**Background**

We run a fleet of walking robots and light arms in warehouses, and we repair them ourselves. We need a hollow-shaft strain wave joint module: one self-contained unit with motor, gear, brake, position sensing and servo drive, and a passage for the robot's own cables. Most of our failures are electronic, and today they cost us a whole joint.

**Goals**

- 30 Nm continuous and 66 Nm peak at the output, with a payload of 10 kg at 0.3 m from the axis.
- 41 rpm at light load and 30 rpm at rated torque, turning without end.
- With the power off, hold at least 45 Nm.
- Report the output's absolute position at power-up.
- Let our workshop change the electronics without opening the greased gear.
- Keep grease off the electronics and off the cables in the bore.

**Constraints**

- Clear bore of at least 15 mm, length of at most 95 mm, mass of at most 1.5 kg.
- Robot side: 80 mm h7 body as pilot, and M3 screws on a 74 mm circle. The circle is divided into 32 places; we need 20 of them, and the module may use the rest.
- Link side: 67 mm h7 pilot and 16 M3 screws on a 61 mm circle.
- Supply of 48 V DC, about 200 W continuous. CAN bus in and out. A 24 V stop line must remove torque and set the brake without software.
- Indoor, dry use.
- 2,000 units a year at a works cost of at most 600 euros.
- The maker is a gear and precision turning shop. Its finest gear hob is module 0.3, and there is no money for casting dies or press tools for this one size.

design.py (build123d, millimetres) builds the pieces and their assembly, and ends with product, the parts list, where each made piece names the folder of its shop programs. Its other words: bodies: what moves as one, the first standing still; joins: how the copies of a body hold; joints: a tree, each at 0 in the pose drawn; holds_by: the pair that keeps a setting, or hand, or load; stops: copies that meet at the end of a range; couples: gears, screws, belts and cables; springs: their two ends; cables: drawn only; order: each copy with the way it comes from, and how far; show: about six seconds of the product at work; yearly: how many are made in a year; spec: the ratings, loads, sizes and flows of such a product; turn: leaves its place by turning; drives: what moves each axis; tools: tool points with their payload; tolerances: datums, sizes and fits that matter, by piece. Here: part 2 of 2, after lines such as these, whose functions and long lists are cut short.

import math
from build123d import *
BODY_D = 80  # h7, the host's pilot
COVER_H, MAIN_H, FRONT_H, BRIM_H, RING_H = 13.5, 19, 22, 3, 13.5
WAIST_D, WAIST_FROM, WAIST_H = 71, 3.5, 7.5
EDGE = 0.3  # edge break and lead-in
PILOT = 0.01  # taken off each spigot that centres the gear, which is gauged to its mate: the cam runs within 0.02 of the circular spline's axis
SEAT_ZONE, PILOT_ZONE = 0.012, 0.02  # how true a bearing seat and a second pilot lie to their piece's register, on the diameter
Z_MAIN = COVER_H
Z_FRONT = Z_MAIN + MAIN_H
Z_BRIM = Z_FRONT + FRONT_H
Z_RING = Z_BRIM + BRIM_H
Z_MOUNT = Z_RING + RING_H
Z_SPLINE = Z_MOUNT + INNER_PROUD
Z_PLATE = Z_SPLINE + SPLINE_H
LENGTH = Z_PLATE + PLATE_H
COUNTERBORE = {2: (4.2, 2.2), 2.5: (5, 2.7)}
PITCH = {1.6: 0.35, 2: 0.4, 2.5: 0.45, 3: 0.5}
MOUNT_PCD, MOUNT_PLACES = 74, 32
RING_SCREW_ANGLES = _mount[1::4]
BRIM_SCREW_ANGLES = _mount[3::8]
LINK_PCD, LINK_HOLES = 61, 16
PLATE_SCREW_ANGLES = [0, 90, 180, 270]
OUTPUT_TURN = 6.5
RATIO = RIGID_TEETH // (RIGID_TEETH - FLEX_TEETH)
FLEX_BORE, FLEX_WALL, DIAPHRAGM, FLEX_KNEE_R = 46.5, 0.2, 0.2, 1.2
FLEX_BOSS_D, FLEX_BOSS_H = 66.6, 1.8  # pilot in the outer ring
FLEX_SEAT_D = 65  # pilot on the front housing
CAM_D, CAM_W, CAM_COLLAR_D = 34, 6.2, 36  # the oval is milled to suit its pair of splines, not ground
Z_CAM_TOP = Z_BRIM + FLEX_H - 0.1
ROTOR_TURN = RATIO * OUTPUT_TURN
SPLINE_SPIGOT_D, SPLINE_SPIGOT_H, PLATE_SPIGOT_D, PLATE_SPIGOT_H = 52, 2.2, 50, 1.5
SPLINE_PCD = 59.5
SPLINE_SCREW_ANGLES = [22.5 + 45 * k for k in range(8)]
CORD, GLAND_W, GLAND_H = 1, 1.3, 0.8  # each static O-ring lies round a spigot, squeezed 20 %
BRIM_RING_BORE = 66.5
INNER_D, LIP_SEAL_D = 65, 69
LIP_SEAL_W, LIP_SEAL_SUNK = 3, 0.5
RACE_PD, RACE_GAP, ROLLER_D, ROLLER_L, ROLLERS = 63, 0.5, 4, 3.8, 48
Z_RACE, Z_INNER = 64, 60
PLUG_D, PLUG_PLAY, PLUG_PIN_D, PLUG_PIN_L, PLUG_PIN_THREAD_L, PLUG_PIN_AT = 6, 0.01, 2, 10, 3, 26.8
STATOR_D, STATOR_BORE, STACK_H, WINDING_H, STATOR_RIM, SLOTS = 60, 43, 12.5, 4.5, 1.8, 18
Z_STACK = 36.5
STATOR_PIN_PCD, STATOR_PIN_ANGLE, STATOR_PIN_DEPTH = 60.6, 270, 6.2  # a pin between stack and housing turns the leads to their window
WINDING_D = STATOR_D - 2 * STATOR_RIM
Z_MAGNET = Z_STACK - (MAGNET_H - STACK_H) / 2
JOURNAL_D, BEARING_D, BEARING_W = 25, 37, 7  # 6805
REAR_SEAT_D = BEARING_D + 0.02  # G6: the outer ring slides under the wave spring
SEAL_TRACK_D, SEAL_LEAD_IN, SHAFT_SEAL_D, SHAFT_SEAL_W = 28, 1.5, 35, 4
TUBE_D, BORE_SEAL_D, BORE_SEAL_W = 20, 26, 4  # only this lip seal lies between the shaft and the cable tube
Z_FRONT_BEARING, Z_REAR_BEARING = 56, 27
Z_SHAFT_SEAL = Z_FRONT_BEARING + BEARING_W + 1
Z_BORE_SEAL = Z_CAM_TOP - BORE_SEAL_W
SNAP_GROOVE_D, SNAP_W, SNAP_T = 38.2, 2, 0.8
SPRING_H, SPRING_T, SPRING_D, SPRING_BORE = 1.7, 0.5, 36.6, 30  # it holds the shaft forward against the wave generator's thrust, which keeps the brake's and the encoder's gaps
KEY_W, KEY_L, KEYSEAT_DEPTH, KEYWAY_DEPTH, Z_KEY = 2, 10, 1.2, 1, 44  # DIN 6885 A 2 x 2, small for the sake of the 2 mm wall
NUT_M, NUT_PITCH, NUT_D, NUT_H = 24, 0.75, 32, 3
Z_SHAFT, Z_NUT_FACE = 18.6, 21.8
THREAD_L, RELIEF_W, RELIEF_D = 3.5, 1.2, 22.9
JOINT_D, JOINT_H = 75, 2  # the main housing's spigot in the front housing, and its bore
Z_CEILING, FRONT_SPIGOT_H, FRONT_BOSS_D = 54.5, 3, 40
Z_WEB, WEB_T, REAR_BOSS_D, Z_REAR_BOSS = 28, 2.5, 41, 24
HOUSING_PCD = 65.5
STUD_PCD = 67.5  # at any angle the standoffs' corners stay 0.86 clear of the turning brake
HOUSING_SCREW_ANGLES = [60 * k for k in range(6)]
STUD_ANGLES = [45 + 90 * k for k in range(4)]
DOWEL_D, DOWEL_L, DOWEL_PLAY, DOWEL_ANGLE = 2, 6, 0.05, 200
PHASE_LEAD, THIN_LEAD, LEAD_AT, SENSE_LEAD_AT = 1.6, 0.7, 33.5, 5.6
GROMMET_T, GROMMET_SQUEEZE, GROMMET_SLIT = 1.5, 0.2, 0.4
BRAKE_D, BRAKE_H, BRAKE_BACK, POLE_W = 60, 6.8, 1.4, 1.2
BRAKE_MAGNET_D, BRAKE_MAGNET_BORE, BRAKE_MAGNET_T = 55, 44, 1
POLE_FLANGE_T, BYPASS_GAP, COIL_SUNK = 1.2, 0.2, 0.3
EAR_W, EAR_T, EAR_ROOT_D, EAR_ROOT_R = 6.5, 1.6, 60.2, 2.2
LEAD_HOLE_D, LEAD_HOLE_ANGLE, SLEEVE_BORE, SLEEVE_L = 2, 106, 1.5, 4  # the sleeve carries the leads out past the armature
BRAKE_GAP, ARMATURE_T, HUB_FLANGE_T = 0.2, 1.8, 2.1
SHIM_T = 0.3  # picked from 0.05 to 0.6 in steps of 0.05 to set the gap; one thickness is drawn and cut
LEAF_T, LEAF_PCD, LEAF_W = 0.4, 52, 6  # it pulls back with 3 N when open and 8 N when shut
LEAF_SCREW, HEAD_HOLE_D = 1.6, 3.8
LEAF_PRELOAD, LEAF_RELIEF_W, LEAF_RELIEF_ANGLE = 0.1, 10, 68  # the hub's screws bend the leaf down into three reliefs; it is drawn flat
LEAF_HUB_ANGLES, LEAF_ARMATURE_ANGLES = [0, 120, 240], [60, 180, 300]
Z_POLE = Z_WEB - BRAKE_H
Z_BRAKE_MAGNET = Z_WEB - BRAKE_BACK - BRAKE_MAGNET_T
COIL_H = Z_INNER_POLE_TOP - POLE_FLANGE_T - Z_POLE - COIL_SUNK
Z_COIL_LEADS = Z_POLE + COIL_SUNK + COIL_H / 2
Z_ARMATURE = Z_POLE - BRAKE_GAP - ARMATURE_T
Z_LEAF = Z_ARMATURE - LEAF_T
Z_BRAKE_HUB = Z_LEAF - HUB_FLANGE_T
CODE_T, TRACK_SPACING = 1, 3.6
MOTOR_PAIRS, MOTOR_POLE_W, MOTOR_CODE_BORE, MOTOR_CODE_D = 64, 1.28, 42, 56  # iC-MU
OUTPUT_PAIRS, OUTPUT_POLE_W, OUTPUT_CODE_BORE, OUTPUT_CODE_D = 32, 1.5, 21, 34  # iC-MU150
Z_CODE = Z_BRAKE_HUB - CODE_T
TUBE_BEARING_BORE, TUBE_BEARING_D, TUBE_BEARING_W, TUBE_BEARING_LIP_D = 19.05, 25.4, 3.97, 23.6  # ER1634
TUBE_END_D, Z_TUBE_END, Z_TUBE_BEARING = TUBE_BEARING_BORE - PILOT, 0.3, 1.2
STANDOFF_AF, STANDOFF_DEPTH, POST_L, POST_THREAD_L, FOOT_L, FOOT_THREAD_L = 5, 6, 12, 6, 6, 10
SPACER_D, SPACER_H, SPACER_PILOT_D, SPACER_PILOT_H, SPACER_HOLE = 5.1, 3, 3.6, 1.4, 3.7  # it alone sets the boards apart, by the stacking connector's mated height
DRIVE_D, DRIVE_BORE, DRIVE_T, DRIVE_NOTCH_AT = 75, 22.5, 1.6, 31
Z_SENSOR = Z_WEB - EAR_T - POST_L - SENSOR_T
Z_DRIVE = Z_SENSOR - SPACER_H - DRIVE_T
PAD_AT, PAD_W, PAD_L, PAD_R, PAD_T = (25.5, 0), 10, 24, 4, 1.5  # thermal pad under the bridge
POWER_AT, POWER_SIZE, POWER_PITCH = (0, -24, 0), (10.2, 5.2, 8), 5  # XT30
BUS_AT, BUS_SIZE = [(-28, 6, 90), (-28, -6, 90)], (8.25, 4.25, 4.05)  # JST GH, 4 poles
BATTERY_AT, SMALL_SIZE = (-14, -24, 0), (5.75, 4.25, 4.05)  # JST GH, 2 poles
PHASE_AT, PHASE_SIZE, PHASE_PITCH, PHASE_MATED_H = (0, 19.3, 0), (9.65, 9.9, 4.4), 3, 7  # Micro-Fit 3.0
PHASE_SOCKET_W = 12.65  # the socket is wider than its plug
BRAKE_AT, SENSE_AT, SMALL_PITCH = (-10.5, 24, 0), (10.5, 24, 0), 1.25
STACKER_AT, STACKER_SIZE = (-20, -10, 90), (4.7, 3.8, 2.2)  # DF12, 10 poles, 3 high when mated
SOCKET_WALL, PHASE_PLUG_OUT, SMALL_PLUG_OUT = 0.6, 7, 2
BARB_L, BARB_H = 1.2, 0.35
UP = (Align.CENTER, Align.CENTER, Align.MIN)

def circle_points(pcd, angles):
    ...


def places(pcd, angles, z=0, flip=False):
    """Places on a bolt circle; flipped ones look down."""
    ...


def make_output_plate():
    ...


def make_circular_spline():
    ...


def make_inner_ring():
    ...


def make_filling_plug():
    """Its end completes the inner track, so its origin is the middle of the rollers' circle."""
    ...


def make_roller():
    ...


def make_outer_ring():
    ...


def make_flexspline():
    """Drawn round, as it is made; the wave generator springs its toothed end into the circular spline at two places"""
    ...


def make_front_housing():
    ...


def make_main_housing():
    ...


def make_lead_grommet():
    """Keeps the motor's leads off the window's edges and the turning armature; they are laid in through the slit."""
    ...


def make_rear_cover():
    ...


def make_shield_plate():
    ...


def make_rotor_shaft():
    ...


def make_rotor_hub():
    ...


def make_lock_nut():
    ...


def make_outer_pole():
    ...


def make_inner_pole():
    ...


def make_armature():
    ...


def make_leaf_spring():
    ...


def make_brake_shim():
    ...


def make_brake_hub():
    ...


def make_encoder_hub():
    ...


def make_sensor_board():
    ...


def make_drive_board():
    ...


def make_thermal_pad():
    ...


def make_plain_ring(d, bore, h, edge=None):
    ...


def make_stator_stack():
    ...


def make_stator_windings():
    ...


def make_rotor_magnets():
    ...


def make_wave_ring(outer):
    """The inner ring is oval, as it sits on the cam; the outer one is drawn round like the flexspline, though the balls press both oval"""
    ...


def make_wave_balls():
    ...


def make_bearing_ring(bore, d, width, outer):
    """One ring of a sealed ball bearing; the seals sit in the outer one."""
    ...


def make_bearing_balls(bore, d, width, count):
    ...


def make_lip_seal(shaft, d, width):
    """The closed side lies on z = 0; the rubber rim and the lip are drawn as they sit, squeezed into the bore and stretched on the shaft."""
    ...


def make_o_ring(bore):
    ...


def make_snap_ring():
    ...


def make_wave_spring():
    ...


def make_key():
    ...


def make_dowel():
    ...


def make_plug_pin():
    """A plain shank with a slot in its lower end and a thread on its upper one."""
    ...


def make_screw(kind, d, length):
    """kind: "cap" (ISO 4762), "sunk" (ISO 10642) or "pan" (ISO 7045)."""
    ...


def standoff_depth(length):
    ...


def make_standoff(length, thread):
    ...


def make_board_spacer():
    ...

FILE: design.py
def make_power_socket():
    width, depth, height = POWER_SIZE
    with BuildPart() as socket:
        with BuildSketch() as shell:
            Rectangle(width, depth)
            chamfer(shell.vertices().group_by(Axis.X)[0], 1.4)  # the key
        extrude(amount=height)
        with BuildSketch(Plane.XY.offset(height)):
            add(offset(shell.sketch, -SOCKET_WALL, mode=Mode.PRIVATE))
            with GridLocations(POWER_PITCH, 0, 2, 1):
                Circle(1, mode=Mode.SUBTRACT)
        extrude(amount=2 - height, mode=Mode.SUBTRACT)
    return socket.part


def make_upright_socket(size, poles):
    width, depth, height = size
    with BuildPart() as socket:
        Box(*size, align=UP)
        with BuildSketch(Plane.XY.offset(height)):
            Rectangle(width - 3 * SOCKET_WALL, depth - 2 * SOCKET_WALL)
            with Locations((0, -depth / 2)):
                Rectangle(width / 3, 2.2 * SOCKET_WALL)  # the key
            with GridLocations(SMALL_PITCH, 0, poles, 1):
                Rectangle(0.25, 0.6, mode=Mode.SUBTRACT)
        extrude(amount=1 - height, mode=Mode.SUBTRACT)
    return socket.part


def plug_nose(size, play):
    """Section of a plug's nose in its socket, keyed by two cut corners."""
    width, _, height = size
    with BuildSketch(Plane.XZ) as nose:
        with Locations((0, height / 2)):
            Rectangle(width - 2 * SOCKET_WALL - play, height - 2 * SOCKET_WALL - play)
        chamfer(nose.vertices().group_by(Axis.Y)[0], 0.7)
    return nose.sketch


def make_side_socket(size, width=None):
    """Its mouth looks toward -y."""
    with BuildPart() as socket:
        Box(width or size[0], *size[1:], align=UP)
        extrude(Pos(0, size[1] / 4) * plug_nose(size, 0), size[1], mode=Mode.SUBTRACT)
        with BuildSketch(Plane.YZ):
            with Locations((-size[1] / 2, size[2])):  # the barb, ramped toward the mouth
                Polygon((0, 0), (BARB_L, 0), (BARB_L, BARB_H), align=None)
        extrude(amount=size[0] / 6, both=True)
    return socket.part


def make_side_plug(size, out, mated_h=0):
    width, depth, height = size
    with BuildPart() as plug:
        extrude(Pos(0, depth / 4) * plug_nose(size, 0.04), 0.75 * depth)
        with Locations((0, -depth / 2, 0.2)):
            Box(width, out, height - 0.2, align=(Align.CENTER, Align.MAX, Align.MIN))
        hook, under, top = BARB_L + 0.02, BARB_H + 0.05, BARB_H + 0.45
        with BuildSketch(Plane.YZ):
            with Locations((-depth / 2, height)):  # the latch
                Polygon((-out, 0), (0.6 - out, 0), (0.6 - out, under), (hook, under), (hook, 0.02), (hook + 0.3, 0.02), (hook + 1, top), (-out, top), align=None)
        extrude(amount=width / 6, both=True)
        if mated_h:
            with Locations((0, -depth / 2 - out, height + top)):  # its thumb pad
                Box(width / 3, out / 3, mated_h - height - top, align=(Align.CENTER, Align.MIN, Align.MIN))
    return plug.part


def make_stacker(header):
    """The two halves of the board-to-board connector."""
    width, depth, height = STACKER_SIZE
    base = SPACER_H - height
    with BuildPart() as half:
        Box(width, depth, base if header else height, align=UP)
        with Locations((0, 0, base)):
            Box(width - 1.2, depth - 2, height - base, align=UP, mode=Mode.ADD if header else Mode.SUBTRACT)
    return half.part


def under_drive(at):
    return Pos(at[0], at[1], Z_DRIVE) * Rot(0, 0, at[2]) * Rot(180, 0, 0)


def roller_angle(k):
    return 360 * k / ROLLERS


if __name__ == "__main__":
    output, rotor, over = Rot(0, 0, OUTPUT_TURN), Rot(0, 0, ROTOR_TURN), Rot(180, 0, 0)
    roller, sunk_long, sunk_short = make_roller(), make_screw("sunk", 2, 16), make_screw("sunk", 2, 8)
    ring_screw, spline_screw, housing_screw = make_screw("cap", 2, 20), make_screw("cap", 2.5, 8), make_screw("cap", 2.5, 12)
    leaf_screw, cover_screw, dowel = make_screw("pan", LEAF_SCREW, 2), make_screw("sunk", 2.5, 6), make_dowel()
    post, spacer, foot = make_standoff(POST_L, POST_THREAD_L), make_board_spacer(), make_standoff(FOOT_L, FOOT_THREAD_L)
    bearing_outer, bearing_inner = (make_bearing_ring(JOURNAL_D, BEARING_D, BEARING_W, outer) for outer in (True, False))
    bearing_balls = make_bearing_balls(JOURNAL_D, BEARING_D, BEARING_W, 15)
    bus_socket, lead_socket, lead_plug = make_upright_socket(BUS_SIZE, 4), make_side_socket(SMALL_SIZE), make_side_plug(SMALL_SIZE, SMALL_PLUG_OUT)
    on_cam, stacker = Pos(0, 0, Z_CAM_TOP - CAM_W) * rotor, Pos(*STACKER_AT[:2]) * Rot(0, 0, STACKER_AT[2])
    assembly = Compound(children=[
        Pos(0, 0, Z_FRONT) * make_front_housing(),  # Front housing-1
        Pos(0, 0, Z_MAIN) * make_main_housing(),  # Main housing-1
        make_rear_cover(),  # Rear cover-1
        Pos(0, 0, Z_BRIM) * make_flexspline(),  # Flexspline-1
        Pos(0, 0, Z_RING) * make_outer_ring(),  # Outer ring-1
        Pos(0, 0, Z_INNER) * output * make_inner_ring(),  # Inner ring-1
        Pos(0, 0, Z_RACE) * output * make_filling_plug(),  # Filling plug-1
        output * Pos(PLUG_PIN_AT, 0, Z_INNER) * make_plug_pin(),  # Plug pin-1
        *[output * Rot(0, 0, roller_angle(k)) * Pos(RACE_PD / 2, 0, Z_RACE) * Rot(0, 45 * (-1) ** k, 0) * roller for k in range(ROLLERS)],  # Roller
        Pos(0, 0, Z_SPLINE) * output * make_circular_spline(),  # Circular spline-1
        Pos(0, 0, Z_PLATE) * output * make_output_plate(),  # Output plate-1
        Pos(0, 0, Z_MOUNT - LIP_SEAL_SUNK) * over * make_lip_seal(INNER_D, LIP_SEAL_D, LIP_SEAL_W),  # Output seal-1
        Pos(0, 0, Z_BRIM + GLAND_H / 2) * make_o_ring(FLEX_SEAT_D),  # Housing O-ring-1
        Pos(0, 0, Z_RING + GLAND_H / 2) * make_o_ring(BRIM_RING_BORE),  # Brim O-ring-1
        Pos(0, 0, Z_SPLINE - GLAND_H / 2) * make_o_ring(SPLINE_SPIGOT_D),  # Spline O-ring-1
        Pos(0, 0, Z_PLATE - GLAND_H / 2) * make_o_ring(PLATE_SPIGOT_D),  # Plate O-ring-1
        *[at * ring_screw for at in places(MOUNT_PCD, RING_SCREW_ANGLES, Z_MOUNT - COUNTERBORE[2][1])],  # Ring screw
        *[at * sunk_long for at in places(MOUNT_PCD, BRIM_SCREW_ANGLES, Z_MOUNT)],  # Brim screw
        *[output * at * spline_screw for at in places(SPLINE_PCD, SPLINE_SCREW_ANGLES, Z_PLATE - COUNTERBORE[2.5][1])],  # Spline screw
        *[output * at * sunk_short for at in places(LINK_PCD, PLATE_SCREW_ANGLES, LENGTH)],  # Plate screw
        Pos(0, 0, Z_SHAFT) * rotor * make_rotor_shaft(),  # Rotor shaft-1
        on_cam * make_wave_ring(False),  # Wave bearing inner ring-1
        on_cam * make_wave_balls(),  # Wave bearing balls-1
        on_cam * make_wave_ring(True),  # Wave bearing outer ring-1
        Pos(0, 0, Z_TUBE_BEARING) * make_bearing_ring(TUBE_BEARING_BORE, TUBE_BEARING_D, TUBE_BEARING_W, True),  # Tube bearing outer ring-1
        Pos(0, 0, Z_TUBE_BEARING) * make_bearing_ring(TUBE_BEARING_BORE, TUBE_BEARING_D, TUBE_BEARING_W, False),  # Tube bearing inner ring-1
        Pos(0, 0, Z_TUBE_BEARING) * make_bearing_balls(TUBE_BEARING_BORE, TUBE_BEARING_D, TUBE_BEARING_W, 18),  # Tube bearing balls-1
        *[Pos(0, 0, z) * bearing_outer for z in (Z_FRONT_BEARING, Z_REAR_BEARING)],  # Rotor bearing outer ring
        *[Pos(0, 0, z) * bearing_inner for z in (Z_FRONT_BEARING, Z_REAR_BEARING)],  # Rotor bearing inner ring
        *[Pos(0, 0, z) * bearing_balls for z in (Z_FRONT_BEARING, Z_REAR_BEARING)],  # Rotor bearing balls
        Pos(0, 0, Z_FRONT_BEARING - SNAP_T) * make_snap_ring(),  # Retaining ring-1
        Pos(0, 0, Z_REAR_BEARING - SPRING_H) * make_wave_spring(),  # Wave spring-1
        Pos(0, 0, Z_SHAFT_SEAL) * make_lip_seal(SEAL_TRACK_D, SHAFT_SEAL_D, SHAFT_SEAL_W),  # Shaft seal-1
        Pos(0, 0, Z_STACK) * make_stator_stack(),  # Stator stack-1
        Pos(0, 0, Z_STACK) * make_stator_windings(),  # Stator windings-1
        places(STATOR_PIN_PCD, [STATOR_PIN_ANGLE], Z_FRONT + JOINT_H + STATOR_PIN_DEPTH - DOWEL_L)[0] * dowel,  # Stator pin-1
        Pos(0, 0, Z_MAGNET) * rotor * make_rotor_magnets(),  # Rotor magnets-1
        Pos(0, 0, Z_REAR_BEARING + BEARING_W) * rotor * make_rotor_hub(),  # Rotor hub-1
        rotor * Pos(JOURNAL_D / 2 - KEYSEAT_DEPTH, 0, Z_KEY) * Rot(0, 90, 0) * make_key(),  # Rotor key-1
        Pos(0, 0, Z_WEB + WEB_T) * make_shield_plate(),  # Shield plate-1
        Pos(0, 0, Z_WEB) * make_lead_grommet(),  # Lead grommet-1
        places(HOUSING_PCD, [DOWEL_ANGLE], Z_FRONT + JOINT_H - DOWEL_L / 2)[0] * dowel,  # Housing dowel-1
        *[at * housing_screw for at in places(HOUSING_PCD, HOUSING_SCREW_ANGLES, Z_WEB, True)],  # Housing screw
        Pos(0, 0, Z_POLE) * make_outer_pole(),  # Brake outer pole-1
        Pos(0, 0, Z_POLE) * make_inner_pole(),  # Brake inner pole-1
        Pos(0, 0, Z_BRAKE_MAGNET) * make_plain_ring(BRAKE_MAGNET_D, BRAKE_MAGNET_BORE, BRAKE_MAGNET_T),  # Brake magnet-1
        Pos(0, 0, Z_POLE + COIL_SUNK) * make_plain_ring(BRAKE_D - 2 * POLE_W - 0.2, REAR_BOSS_D + 2 * POLE_W + 0.2, COIL_H, EDGE),  # Brake coil-1
        Rot(0, 0, LEAD_HOLE_ANGLE) * Pos(BRAKE_D / 2 - POLE_W, 0, Z_COIL_LEADS) * Rot(0, 90, 0) * make_plain_ring(LEAD_HOLE_D, SLEEVE_BORE, SLEEVE_L),  # Lead sleeve-1
        Pos(0, 0, Z_ARMATURE) * rotor * make_armature(),  # Brake armature-1
        Pos(0, 0, Z_LEAF) * rotor * make_leaf_spring(),  # Brake leaf spring-1
        Pos(0, 0, Z_BRAKE_HUB) * rotor * make_brake_hub(),  # Brake hub-1
        Pos(0, 0, Z_REAR_BEARING - SHIM_T) * make_brake_shim(),  # Brake shim-1
        *[rotor * at * leaf_screw for at in places(LEAF_PCD, LEAF_HUB_ANGLES, Z_ARMATURE - LEAF_PRELOAD) + places(LEAF_PCD, LEAF_ARMATURE_ANGLES, Z_LEAF, True)],  # Leaf screw
        Pos(0, 0, Z_NUT_FACE - NUT_H) * rotor * make_lock_nut(),  # Lock nut-1
        Pos(0, 0, Z_CODE) * make_plain_ring(MOTOR_CODE_D, MOTOR_CODE_BORE, CODE_T, 0.1),  # Motor encoder ring-1
        Pos(0, 0, Z_BRAKE_HUB) * make_encoder_hub(),  # Encoder hub-1
        Pos(0, 0, Z_CODE) * make_plain_ring(OUTPUT_CODE_D, OUTPUT_CODE_BORE, CODE_T, 0.1),  # Output encoder ring-1
        *[at * post for at in places(STUD_PCD, STUD_ANGLES, Z_WEB - EAR_T, True)],  # Sensor post
        Pos(0, 0, Z_SENSOR) * make_sensor_board(),  # Sensor board-1
        *[at * spacer for at in places(STUD_PCD, STUD_ANGLES, Z_DRIVE + DRIVE_T)],  # Board spacer
        Pos(0, 0, Z_DRIVE) * make_drive_board(),  # Drive board-1
        *[at * foot for at in places(STUD_PCD, STUD_ANGLES, Z_DRIVE, True)],  # Cover stud
        Pos(0, 0, Z_SENSOR) * stacker * over * make_stacker(True),  # Stacking header-1
        Pos(0, 0, Z_DRIVE + DRIVE_T) * stacker * make_stacker(False),  # Stacking socket-1
        under_drive(POWER_AT) * make_power_socket(),  # Power socket-1
        *[under_drive(at) * bus_socket for at in BUS_AT],  # Bus socket
        under_drive(BATTERY_AT) * make_upright_socket(SMALL_SIZE, 2),  # Battery socket-1
        under_drive(PHASE_AT) * make_side_socket(PHASE_SIZE, PHASE_SOCKET_W),  # Phase socket-1
        under_drive(PHASE_AT) * make_side_plug(PHASE_SIZE, PHASE_PLUG_OUT, PHASE_MATED_H),  # Phase plug-1
        *[under_drive(at) * lead_socket for at in (BRAKE_AT, SENSE_AT)],  # Lead socket
        *[under_drive(at) * lead_plug for at in (BRAKE_AT, SENSE_AT)],  # Lead plug
        Pos(*PAD_AT, Z_DRIVE - PAD_T) * make_thermal_pad(),  # Thermal pad-1
        Pos(0, 0, Z_BORE_SEAL) * make_lip_seal(TUBE_D, BORE_SEAL_D, BORE_SEAL_W),  # Bore seal-1
        *[at * cover_screw for at in places(STUD_PCD, STUD_ANGLES, 0, True)],  # Cover screw
    ])


def copies(name, count, first=1):
    return [f"{name}-{k}" for k in range(first, first + count)]


def bearing(name, k):
    return [f"{name} bearing {part}-{k}" for part in ("outer ring", "balls", "inner ring")]


def made(name, material, finish, **more):
    return {name: {"folder": name.lower().replace(" ", "_"), "material": material, "finish": finish, **more}}


def bought(name, what, material, finish, grams, **more):
    return {name: {"bought": what, "material": material, "finish": finish, "grams": grams, **more}}


def standoff_entry(name, length, thread, grams):
    threads = [{"male": True, "d": 2.5, "pitch": PITCH[2.5], "from": [0, 0, 0], "to": [0, 0, -thread]},
               {"male": False, "d": 2.5, "pitch": PITCH[2.5], "from": [0, 0, length], "to": [0, 0, length - standoff_depth(length)]}]
    return bought(name, f"male-female hexagon standoff M2.5 x {length} + {thread}, 5 across flats, brass", "brass", "brass", grams, threads=threads)


def spigot_fit(d, z, **more):
    """Grade 6 below the nominal size d; the spigot is drawn in the middle of that band."""
    return {"at": [(d - PILOT) / 2, 0, z], "size": [-PILOT, PILOT], **more}


def bore_fit(d, z, **more):
    return {"at": [d / 2, 0, z], "size": "H6", **more}


def centred(face, register, *seats):
    """A piece that lies on a face, given as (diameter, z), and is centred by its register."""
    return {"general": "ISO 2768-mK", "datums": [[face[0] / 2, 0, face[1]], register["at"]], "features": [register, *seats]}


def put(names, way, travel=30):
    return {"put": [names] if isinstance(names, str) else names, "from": way, "travel": travel}


def radial(angle, length=1):
    x, y = circle_points(2 * length, [angle])[0]
    return [x, y, 0]


def lead(d, colour, *stations):
    return {"d": d, "finish": f"{colour} plastic", "through": [["frame", list(at), list(way)] for at, way in stations]}


def from_plug(at, size, out, across, bend):
    """A lead leaves its plug toward +y and turns up through the drive board's notch."""
    x, y, z = at[0] + across, at[1] + size[1] / 2 + out, Z_DRIVE - size[2] / 2
    return ((x, y, z), (0, 1, 0)), ((x, y + bend, z + bend), (0, 0, 1))


def to_winding(x):
    """Up through the grommet in the main housing's window, and in to the end winding."""
    return ((x, LEAD_AT, Z_WEB + GROMMET_T / 2), (0, 0, 1)), ((x, math.sqrt((WINDING_D / 2) ** 2 - x * x), Z_STACK - WINDING_H + 1.4), (0, -1, 0.75))


def to_coil(across):
    """Up along the housing's wall, and in through the sleeve."""
    bend, angle, inward = 2.5, LEAD_HOLE_ANGLE + math.degrees(2 * across / BRAKE_D), radial(LEAD_HOLE_ANGLE, -1)
    coil = BRAKE_D / 2 - POLE_W - 0.1
    wall, mouth, end = (radial(angle, r)[:2] for r in (coil + SLEEVE_L + bend, coil + SLEEVE_L, coil))
    return ((*wall, Z_COIL_LEADS - bend), (0, 0, 1)), ((*mouth, Z_COIL_LEADS), inward), ((*end, Z_COIL_LEADS), inward)


ABOVE, BELOW = [0, 0, 1], [0, 0, -1]
MOTOR = "frameless torque motor 60 x 12.5, bore 33, 48 V, 0.62 N m at 5.5 A, 3450 rpm at no load, 1.75 N m peak, with thermistor"
WAVE_BEARING = f"flexible ball bearing {CAM_D} x {FLEX_BORE} x {CAM_W}"
TUBE_BEARING = f"thin section ball bearing ER1634-ZZ {TUBE_BEARING_BORE} x {TUBE_BEARING_D} x {TUBE_BEARING_W}"
ROTOR_BEARING = "thin section ball bearing 6805-ZZ 25 x 37 x 7"
SILVER = "#e2e2e0 anodised aluminium"
NUT_THREAD = {"d": NUT_M, "pitch": NUT_PITCH, "from": [0, 0, 0]}

product = {
    "name": "Hollow-shaft strain wave joint module 80",
    "yearly": 2000,
    "pieces": {
        **made("Front housing", "aluminium 6061-T6", SILVER),
        **made("Main housing", "aluminium 6061-T6", SILVER),
        **made("Rear cover", "aluminium 6061-T6", SILVER),
        **made("Output plate", "aluminium 7075-T6", "#9a9da4 anodised aluminium"),
        **made("Flexspline", "alloy steel 42CrMo4", "bright steel", flexible=True),
        **made("Circular spline", "ductile iron", "steel"),
        **made("Outer ring", "bearing steel 100Cr6", "blackened steel"),
        **made("Inner ring", "bearing steel 100Cr6", "ground steel"),
        **made("Filling plug", "bearing steel 100Cr6", "ground steel"),
        **made("Rotor shaft", "alloy steel 42CrMo4", "bright steel", threads=[{"male": True, **NUT_THREAD, "to": [0, 0, THREAD_L]}]),
        **made("Rotor hub", "aluminium 7075-T6", "aluminium"),
        **made("Lock nut", "stainless steel 303", "stainless steel", threads=[{"male": False, **NUT_THREAD, "to": [0, 0, NUT_H]}]),
        **made("Shield plate", "steel DC01", "zinc steel"),
        **made("Brake outer pole", "mild steel S235", "zinc steel"),
        **made("Brake inner pole", "mild steel S235", "zinc steel"),
        **made("Brake armature", "mild steel S235", "steel"),
        **made("Brake leaf spring", "stainless spring steel 301", "stainless steel", flexible=True),
        **made("Brake hub", "aluminium 7075-T6", "aluminium"),
        **made("Brake shim", "stainless spring steel 301", "stainless steel"),
        **made("Encoder hub", "brass C360", "brass"),
        **made("Sensor board", "FR4", "green"),
        **made("Drive board", "FR4", "green"),
        **made("Thermal pad", "silicone", "#7fa6c9 rubber"),  # soft and ceramic-filled, 3 W/m K
        **made("Lead grommet", "rubber NBR", "black rubber"),
        **bought("Stator stack", MOTOR, "laminated silicon steel", "steel", 94),
        **bought("Stator windings", MOTOR, "copper, potted", "copper", 70),
        **bought("Rotor magnets", MOTOR, "steel ring with neodymium magnets", "nickel", 55.5),
        **bought("Wave bearing inner ring", WAVE_BEARING, "bearing steel", "ground steel", 5.7),
        **bought("Wave bearing balls", WAVE_BEARING, "steel balls in a nylon cage", "bright steel", 8.9),
        **bought("Wave bearing outer ring", WAVE_BEARING, "bearing steel", "ground steel", 7.3),
        **bought("Tube bearing outer ring", TUBE_BEARING, "bearing steel", "ground steel", 2.3),
        **bought("Tube bearing inner ring", TUBE_BEARING, "bearing steel", "ground steel", 1.6),
        **bought("Tube bearing balls", TUBE_BEARING, "steel balls in a steel cage", "bright steel", 0.6),
        **bought("Rotor bearing outer ring", ROTOR_BEARING, "bearing steel", "ground steel", 10),
        **bought("Rotor bearing inner ring", ROTOR_BEARING, "bearing steel", "ground steel", 7.5),
        **bought("Rotor bearing balls", ROTOR_BEARING, "steel balls in a steel cage", "bright steel", 3.5),
        **bought("Roller", "cylindrical bearing roller 4 x 3.8, hardened and ground", "bearing steel", "bright steel", 0.37),
        **bought("Output seal", "rotary shaft seal 65 x 69 x 3, thin section, NBR", "rubber NBR", "#55524e rubber", 1.8),
        **bought("Shaft seal", "rotary shaft seal 28 x 35 x 4, FKM", "rubber FKM", "#7a3b22 rubber", 2.2),
        **bought("Bore seal", "rotary shaft seal 20 x 26 x 4, FKM, without spring", "rubber FKM", "#7a3b22 rubber", 1.5),
        "Housing O-ring": {"bought": f"ORING {FLEX_SEAT_D}x{CORD}", "material": "rubber NBR"},
        "Brim O-ring": {"bought": f"ORING {BRIM_RING_BORE}x{CORD}", "material": "rubber NBR"},
        "Spline O-ring": {"bought": f"ORING {SPLINE_SPIGOT_D}x{CORD}", "material": "rubber NBR"},
        "Plate O-ring": {"bought": f"ORING {PLATE_SPIGOT_D}x{CORD}", "material": "rubber NBR"},
        **bought("Retaining ring", "snap ring for a 37 bore, 2 x 0.8, groove 38.2", "spring steel", "blackened steel", 1.3, flexible=True),
        **bought("Wave spring", "wave spring washer for bearing 6805, 36.6 x 30 x 0.5, 3.4 high when free, 120 N", "spring steel", "bright steel", 1.4, flexible=True),
        **bought("Rotor key", "parallel key DIN6885 A 2 x 2 x 10, steel C45", "steel C45", "bright steel", 0.3),
        **bought("Brake magnet", "ring magnet 55 x 44 x 1, magnetised along, bonded neodymium, 0.62 T", "bonded neodymium", "black paint", 5.1),
        **bought("Brake coil", "self-bonded brake coil 57.4 x 43.6 x 2.8, 525 turns, 24 V 8 W", "copper, potted", "copper", 17),
        **bought("Lead sleeve", "silicone sleeving 2 x 1.5, 4 long", "silicone", "white rubber", 0.007),
        **bought("Motor encoder ring", "nonius magnetic encoder ring 56 x 42 x 1, 64 and 63 pole pairs, 1.28 poles on D52.15, absolute 18 bit", "bonded ferrite on steel", "black plastic", 5.3),
        **bought("Output encoder ring", "nonius magnetic encoder ring 34 x 21 x 1, 32 and 31 pole pairs, 1.5 poles on D30.56, absolute 18 bit", "bonded ferrite on steel", "black plastic", 2.8),
        **standoff_entry("Sensor post", POST_L, POST_THREAD_L, 2.1),
        **standoff_entry("Cover stud", FOOT_L, FOOT_THREAD_L, 1.3),
        **bought("Board spacer", "surface-mount spacer WA-SMST 5.1 x 3, bore 2.7, tinned steel", "steel", "zinc steel", 0.4),
        **bought("Power socket", "XT30UPB-M board connector, 2 poles, 15 A", "PA6", "#e8c020 plastic", 1),
        **bought("Bus socket", "JST GH BM04B board socket, 4 poles, 1 A", "PA6", "#efe9d8 plastic", 0.2),
        **bought("Battery socket", "JST GH BM02B board socket, 2 poles, 1 A", "PA6", "#efe9d8 plastic", 0.15),
        **bought("Phase socket", "Micro-Fit 3.0 board socket 43650-0300, 3 poles at 3 mm, 8.5 A rms", "PA6", "black plastic", 0.9),
        **bought("Phase plug", "Micro-Fit 3.0 cable plug 43645-0300, 3 poles at 3 mm, 8.5 A rms", "PA6", "black plastic", 0.9),
        **bought("Lead socket", "JST GH SM02B board socket, 2 poles, 1 A", "PA6", "#efe9d8 plastic", 0.15),
        **bought("Lead plug", "JST GHR-02V cable plug, 2 poles, 1 A", "PA6", "white plastic", 0.1),
        **bought("Stacking header", "DF12 board-to-board header, 10 poles", "PA6", "#d9cdb0 plastic", 0.05),
        **bought("Stacking socket", "DF12 board-to-board socket, 10 poles", "PA6", "#d9cdb0 plastic", 0.05),
        **bought("Plug pin", "slotted headless screw with shank M2 x 10, thread 3 long, steel 45H", "steel", "blackened steel", 0.22,
                 threads=[{"male": True, "d": PLUG_PIN_D, "pitch": PITCH[PLUG_PIN_D], "from": [0, 0, PLUG_PIN_L - PLUG_PIN_THREAD_L], "to": [0, 0, PLUG_PIN_L]}]),
        "Stator pin": {"bought": f"ISO2338 {DOWEL_D}x{DOWEL_L}"},
        "Housing dowel": {"bought": f"ISO2338 {DOWEL_D}x{DOWEL_L}"},
        "Ring screw": {"bought": "ISO4762 M2x20", "finish": "blackened steel"},
        "Brim screw": {"bought": "ISO10642 M2x16", "finish": "stainless steel"},
        "Plate screw": {"bought": "ISO10642 M2x8", "finish": "stainless steel"},
        "Spline screw": {"bought": "ISO4762 M2.5x8", "finish": "blackened steel"},
        "Housing screw": {"bought": "ISO4762 M2.5x12", "finish": "blackened steel"},
        "Leaf screw": {"bought": "ISO7045 M1.6x2"},
        "Cover screw": {"bought": "ISO10642 M2.5x6", "finish": "stainless steel"},
    },
    # The cam is rigid on its shaft, so every register between the rotor's bearings and the circular spline is H6/h6. The two bearing rings' are ground to H6.
    "tolerances": {
        "Front housing": centred((WAIST_D, JOINT_H), spigot_fit(FLEX_SEAT_D, FRONT_H + FRONT_SPIGOT_H / 2),
                                 bore_fit(BEARING_D, Z_FRONT_BEARING + BEARING_W / 2 - Z_FRONT, position=SEAT_ZONE), bore_fit(JOINT_D, JOINT_H / 2, position=PILOT_ZONE)),
        "Main housing": centred((WAIST_D, MAIN_H + JOINT_H), spigot_fit(JOINT_D, MAIN_H + JOINT_H / 2),
                                bore_fit(REAR_SEAT_D, Z_REAR_BEARING + BEARING_W / 2 - Z_MAIN, position=SEAT_ZONE)),
        "Flexspline": centred((MOUNT_PCD, 0), bore_fit(FLEX_SEAT_D, BRIM_H / 2), spigot_fit(FLEX_BOSS_D, BRIM_H + FLEX_BOSS_H / 2, position=PILOT_ZONE)),
        "Circular spline": centred((INNER_D, 0), spigot_fit(SPLINE_SPIGOT_D, -SPLINE_SPIGOT_H / 2)),
    },
    "bodies": {
        "frame": ["Front housing-1"],
        "output": ["Inner ring-1", "Filling plug-1", "Plug pin-1", "Circular spline-1", "Output plate-1", "Spline O-ring-1", "Plate O-ring-1", "Tube bearing inner ring-1",
                   "Encoder hub-1", "Output encoder ring-1", *copies("Spline screw", 8), *copies("Plate screw", 4), *copies("Roller", ROLLERS)],
        "rotor": ["Rotor shaft-1", "Wave bearing inner ring-1", "Wave bearing balls-1", "Bore seal-1", "Rotor magnets-1",
                  "Rotor hub-1", "Rotor key-1", "Brake leaf spring-1", "Brake hub-1", "Brake shim-1", "Lock nut-1", "Motor encoder ring-1",
                  *copies("Rotor bearing inner ring", 2), *copies("Leaf screw", 3)],
        "armature": ["Brake armature-1", *copies("Leaf screw", 3, 4)],
    },
    "joins": [
        ["Output seal-1", "Outer ring-1", "press"],
        ["Shaft seal-1", "Front housing-1", "press"],
        ["Wave bearing inner ring-1", "Rotor shaft-1", "press"],
        ["Bore seal-1", "Rotor shaft-1", "press"],
        ["Encoder hub-1", "Output plate-1", "press"],
        ["Tube bearing outer ring-1", "Rear cover-1", "press"],
        ["Lead grommet-1", "Main housing-1", "press"],
        ["Stator stack-1", "Front housing-1", "glue"],
        ["Rotor magnets-1", "Rotor hub-1", "glue"],
        ["Shield plate-1", "Main housing-1", "glue"],
        ["Brake magnet-1", "Brake outer pole-1", "glue"],
        ["Brake inner pole-1", "Brake magnet-1", "glue"],
        ["Brake coil-1", "Brake inner pole-1", "glue"],
        ["Lead sleeve-1", "Brake outer pole-1", "glue"],
        ["Motor encoder ring-1", "Brake hub-1", "glue"],
        ["Output encoder ring-1", "Encoder hub-1", "glue"],
        ["Stacking header-1", "Sensor board-1", "solder"],
        *[[socket, "Drive board-1", "solder"] for socket in ("Stacking socket-1", "Power socket-1", "Battery socket-1", "Phase socket-1", *copies("Bus socket", 2), *copies("Lead socket", 2))],
        *[[spacer, "Drive board-1", "solder"] for spacer in copies("Board spacer", 4)],
        ["Phase plug-1", "Phase socket-1", "snap"],
        *[[f"Lead plug-{k}", f"Lead socket-{k}", "snap"] for k in (1, 2)],
    ],
    "joints": [
        {"name": "output", "type": "hinge", "on": "frame", "moves": "output", "at": [0, 0, Z_RACE], "axis": [0, 0, 1]},
        {"name": "rotor", "type": "hinge", "on": "frame", "moves": "rotor", "at": [0, 0, Z_KEY], "axis": [0, 0, 1]},
        # With the coil off, the magnet draws the armature across the gap onto both poles; with it on, the leaf spring draws it back.
        {"name": "brake", "type": "slide", "on": "rotor", "moves": "armature", "at": [0, 0, Z_ARMATURE], "axis": [0, 0, 1], "range": [0, BRAKE_GAP], "holds_by": "load"},
    ],
    "stops": [{"joint": "brake", "at": BRAKE_GAP, "between": ["Brake armature-1", "Brake outer pole-1"]}],
    "springs": [{"copy": "Brake leaf spring-1", "from": ["rotor", [*radial(ROTOR_TURN + LEAF_HUB_ANGLES[0], LEAF_PCD / 2)[:2], Z_LEAF]],
                 "to": ["armature", [*radial(ROTOR_TURN + LEAF_ARMATURE_ANGLES[0], LEAF_PCD / 2)[:2], Z_ARMATURE]]}],
    # The balls reach the circular spline through the bearing's outer ring and the flexspline's teeth, which both flex
    "couples": [{"follows": "rotor", "drive": "output", "ratio": RATIO, "between": ["Wave bearing balls-1", "Circular spline-1"]}],
    # 0.62 N m x 81 x 0.6 efficiency, seals included, = 30 N m; the drive limits the peak to 1.36 N m (12 A), 66 N m, and the speed to 3,320 rpm / 81 = 41 rpm.
    # The brake holds 73 N m at the output. Teeth, wave bearing and rollers run in 5 g of grease, shut in by the lip seals and O-rings.
    "drives": [{"joint": "output", "by": ["Stator stack-1", "Rotor magnets-1"], "rated": 30, "peak": 66, "speed": 246, "brake": True}],
    "tools": [{"on": "Output plate-1", "at": [0, 0, LENGTH], "payload_kg": 10}],

    # Supply: 48 V from the host at the power socket, 4.2 A rated and 9.4 A for a second, fused at 10 A; the host takes the braking energy back.
    #   On the drive board it is stepped down to 12 V 0.25 A for the gate drivers, that to 5 V 0.3 A for the encoders, and that to 3.3 V 0.1 A for the controller.
    # Backup: the host's 3.6 V cell at the battery socket, behind a resistor and a diode, keeps the stored turn count while the brake holds the joint.
    # Motor: three 100 V half bridges with shunts, 5.5 A rated and 12 A for a second at the crest (3.9 and 8.5 A rms), by the phase plug and the red, yellow and blue leads.
    # Winding thermistor: a divider on an analogue input, by a lead plug and the two white leads.
    # Brake coil, 72 ohms cold and 95 at 100 C: behind a 0.5 A fuse, between the stop line's switch and a pulsed one with a shunt, by a lead plug and the red and black leads.
    #   The controller reads the shunt and holds 0.25 A, which takes 18 to 24 V. Without current the brake holds.
    #   At every start it first loads the shut brake with 0.56 N m from the motor, at 5 A, one way and then the other, as the arm's weight relieves it in one. If the rotor turns, it reports that on the bus and the motor holds the arm.
    # Motor and output encoders: one chip each on the sensor board, by SPI through the stacking connector.
    # Bus: CAN in and out at the two bus sockets; the last joint takes a terminating plug. Their ground pole has a 0.5 A fuse.
    # Stop: their fourth pole is the host's 24 V stop line. It holds two transistor switches on, with no controller between:
    #   when it drops, one cuts the gate drivers' 12 V and the other the brake's 48 V.
    # Heat: the stator's goes through the front housing into the host's mount, the bridge's through the pad into the cover.
    # The host's own cables pass through the bore.
    "cables": [
        *[lead(PHASE_LEAD, colour, *from_plug(PHASE_AT, PHASE_SIZE, PHASE_PLUG_OUT, k * PHASE_PITCH, 3 * PHASE_LEAD), *to_winding(k * PHASE_PITCH)) for k, colour in ((-1, "red"), (0, "yellow"), (1, "blue"))],
        *[lead(THIN_LEAD, "white", *from_plug(SENSE_AT, SMALL_SIZE, SMALL_PLUG_OUT, k * SMALL_PITCH, 5), *to_winding(SENSE_LEAD_AT + k)) for k in (-0.5, 0.5)],
        *[lead(THIN_LEAD, colour, *from_plug(BRAKE_AT, SMALL_SIZE, SMALL_PLUG_OUT, k * SMALL_PITCH, 5), *to_coil(-0.8 * k)) for k, colour in ((-0.5, "red"), (0.5, "black"))],
    ],
    "order": [
        put("Front housing-1", ABOVE),
        # The stator is pinned, bonded and cured in the bare housing.
        put(["Stator stack-1", "Stator windings-1"], BELOW, 40),
        put("Stator pin-1", BELOW, 15),
        put(bearing("Rotor", 1), BELOW, 35),
        put("Retaining ring-1", BELOW),
        put("Shaft seal-1", ABOVE, 10),
        {"group": "gear", "steps": [
            put("Inner ring-1", ABOVE),
            put("Outer ring-1", BELOW, 20),
            *[{"put": [f"Roller-{k + 1}"], "turn": {"at": [0, 0, Z_RACE], "axis": [0, 0, 1], "angle": -roller_angle(k) if k <= ROLLERS / 2 else 360 - roller_angle(k)},
               "path": [radial(OUTPUT_TURN, -15), [0, 0, 25]]} for k in sorted(range(ROLLERS), key=lambda k: abs(k - ROLLERS / 2))],
            {"put": ["Filling plug-1"], "path": [radial(OUTPUT_TURN, -15), [0, 0, 25]]},
            put("Plug pin-1", BELOW, 15),
            put("Output seal-1", ABOVE, 25),
            put("Brim O-ring-1", BELOW, 10),
            put("Flexspline-1", BELOW, 40),
            put(copies("Brim screw", 4), ABOVE)]},
        put("Housing O-ring-1", ABOVE),
        put("@gear", ABOVE, 35),
        put(copies("Ring screw", 8), ABOVE, 40),
        # The oval bearing can't pass the flexspline's stiff knee, so it goes in from the toothed end, whose rim stands free and is squeezed oval for it.
        # A sleeve from below backs the front bearing's inner ring while the shaft is pressed home.
        {"group": "wave generator", "steps": [put("Rotor shaft-1", ABOVE), put(bearing("Wave", 1), ABOVE, 10), put("Bore seal-1", ABOVE, 10)]},
        put("@wave generator", ABOVE, 70),
        # The circular spline slides on over the oval flexspline, turned until the teeth drop in at both lobes.
        put("Spline O-ring-1", ABOVE, 10),
        put("Circular spline-1", ABOVE, 15),
        put(copies("Spline screw", 8), ABOVE, 15),
        {"put": ["Rotor key-1"], "path": [radial(ROTOR_TURN, 5), [0, 0, -40]]},
        {"group": "rotor", "steps": [put("Rotor hub-1", ABOVE), put("Rotor magnets-1", BELOW, 20)]},
        put("@rotor", BELOW, 45),
        put(bearing("Rotor", 2), BELOW, 20),
        {"group": "rear seat", "steps": [put("Main housing-1", ABOVE), put("Shield plate-1", ABOVE, 10), put("Wave spring-1", ABOVE, 15)]},
        put("Housing dowel-1", BELOW, 10),
        put("@rear seat", BELOW),
        put(copies("Housing screw", 6), BELOW),
        put("Lead grommet-1", BELOW, 25),
        put("Plate O-ring-1", ABOVE, 10),
        put("Output plate-1", ABOVE, 100),
        put(copies("Plate screw", 4), ABOVE, 15),
        {"group": "brake magnet", "steps": [put("Brake outer pole-1", ABOVE), put("Brake magnet-1", BELOW, 10), put("Brake inner pole-1", BELOW, 10), put("Brake coil-1", BELOW, 10),
                                            put("Lead sleeve-1", radial(LEAD_HOLE_ANGLE), 10)]},
        put("@brake magnet", BELOW, 35),
        put(copies("Sensor post", 4), BELOW, 35),
        {"group": "brake rotor", "steps": [put("Brake hub-1", ABOVE), put("Brake leaf spring-1", ABOVE, 15), put(copies("Leaf screw", 3), ABOVE, 15), put("Brake armature-1", ABOVE, 15),
                                           put(copies("Leaf screw", 3, 4), BELOW, 10), put("Motor encoder ring-1", BELOW, 10)]},
        put("Brake shim-1", BELOW, 35),
        put("@brake rotor", BELOW, 35),
        put("Lock nut-1", BELOW),
        {"group": "output encoder", "steps": [put("Encoder hub-1", ABOVE), put("Output encoder ring-1", BELOW, 10)]},
        put("@output encoder", BELOW, 25),
        # The two boards are plugged together on the bench, and the studs then clamp them as one.
        {"group": "sensors", "steps": [put("Sensor board-1", ABOVE), put("Stacking header-1", BELOW, 10)]},
        {"group": "boards", "steps": [put("Drive board-1", ABOVE), put(["Stacking socket-1", *copies("Board spacer", 4)], ABOVE, 10),
                                      put(["Power socket-1", "Battery socket-1", "Phase socket-1", *copies("Bus socket", 2), *copies("Lead socket", 2)], BELOW, 10),
                                      put("@sensors", ABOVE, 10)]},
        put("@boards", BELOW, 20),
        put(copies("Cover stud", 4), BELOW, 20),
        put(["Phase plug-1", *copies("Lead plug", 2)], [0, 1, 0], 25),
        {"group": "cover", "steps": [put("Rear cover-1", ABOVE), put(bearing("Tube", 1), ABOVE, 15), put("Thermal pad-1", ABOVE, 15)]},
        put("@cover", BELOW, 20),
        put(copies("Cover screw", 4), BELOW, 15),
    ],
    "show": [{"move": {"output": 90}, "seconds": 1.2}, {"move": {"output": -90}, "seconds": 1.6}, {"move": {"output": 270}, "seconds": 2.2},
             {"move": {"brake": BRAKE_GAP}, "seconds": 0.2}, {"move": {"brake": 0}, "seconds": 0.2}, {"move": {"output": 0}, "seconds": 1.8}],
    "spec": {"size": [BODY_D, BODY_D, LENGTH], "grams": 1390, "volts": 48, "watts": 200,
             "mates": [["Output plate-1", f"PCD {LINK_PCD}"], ["Outer ring-1", f"PCD {MOUNT_PCD}"]],
             "loads": [{"joint": "output", "newton_metres": 66}]},
}
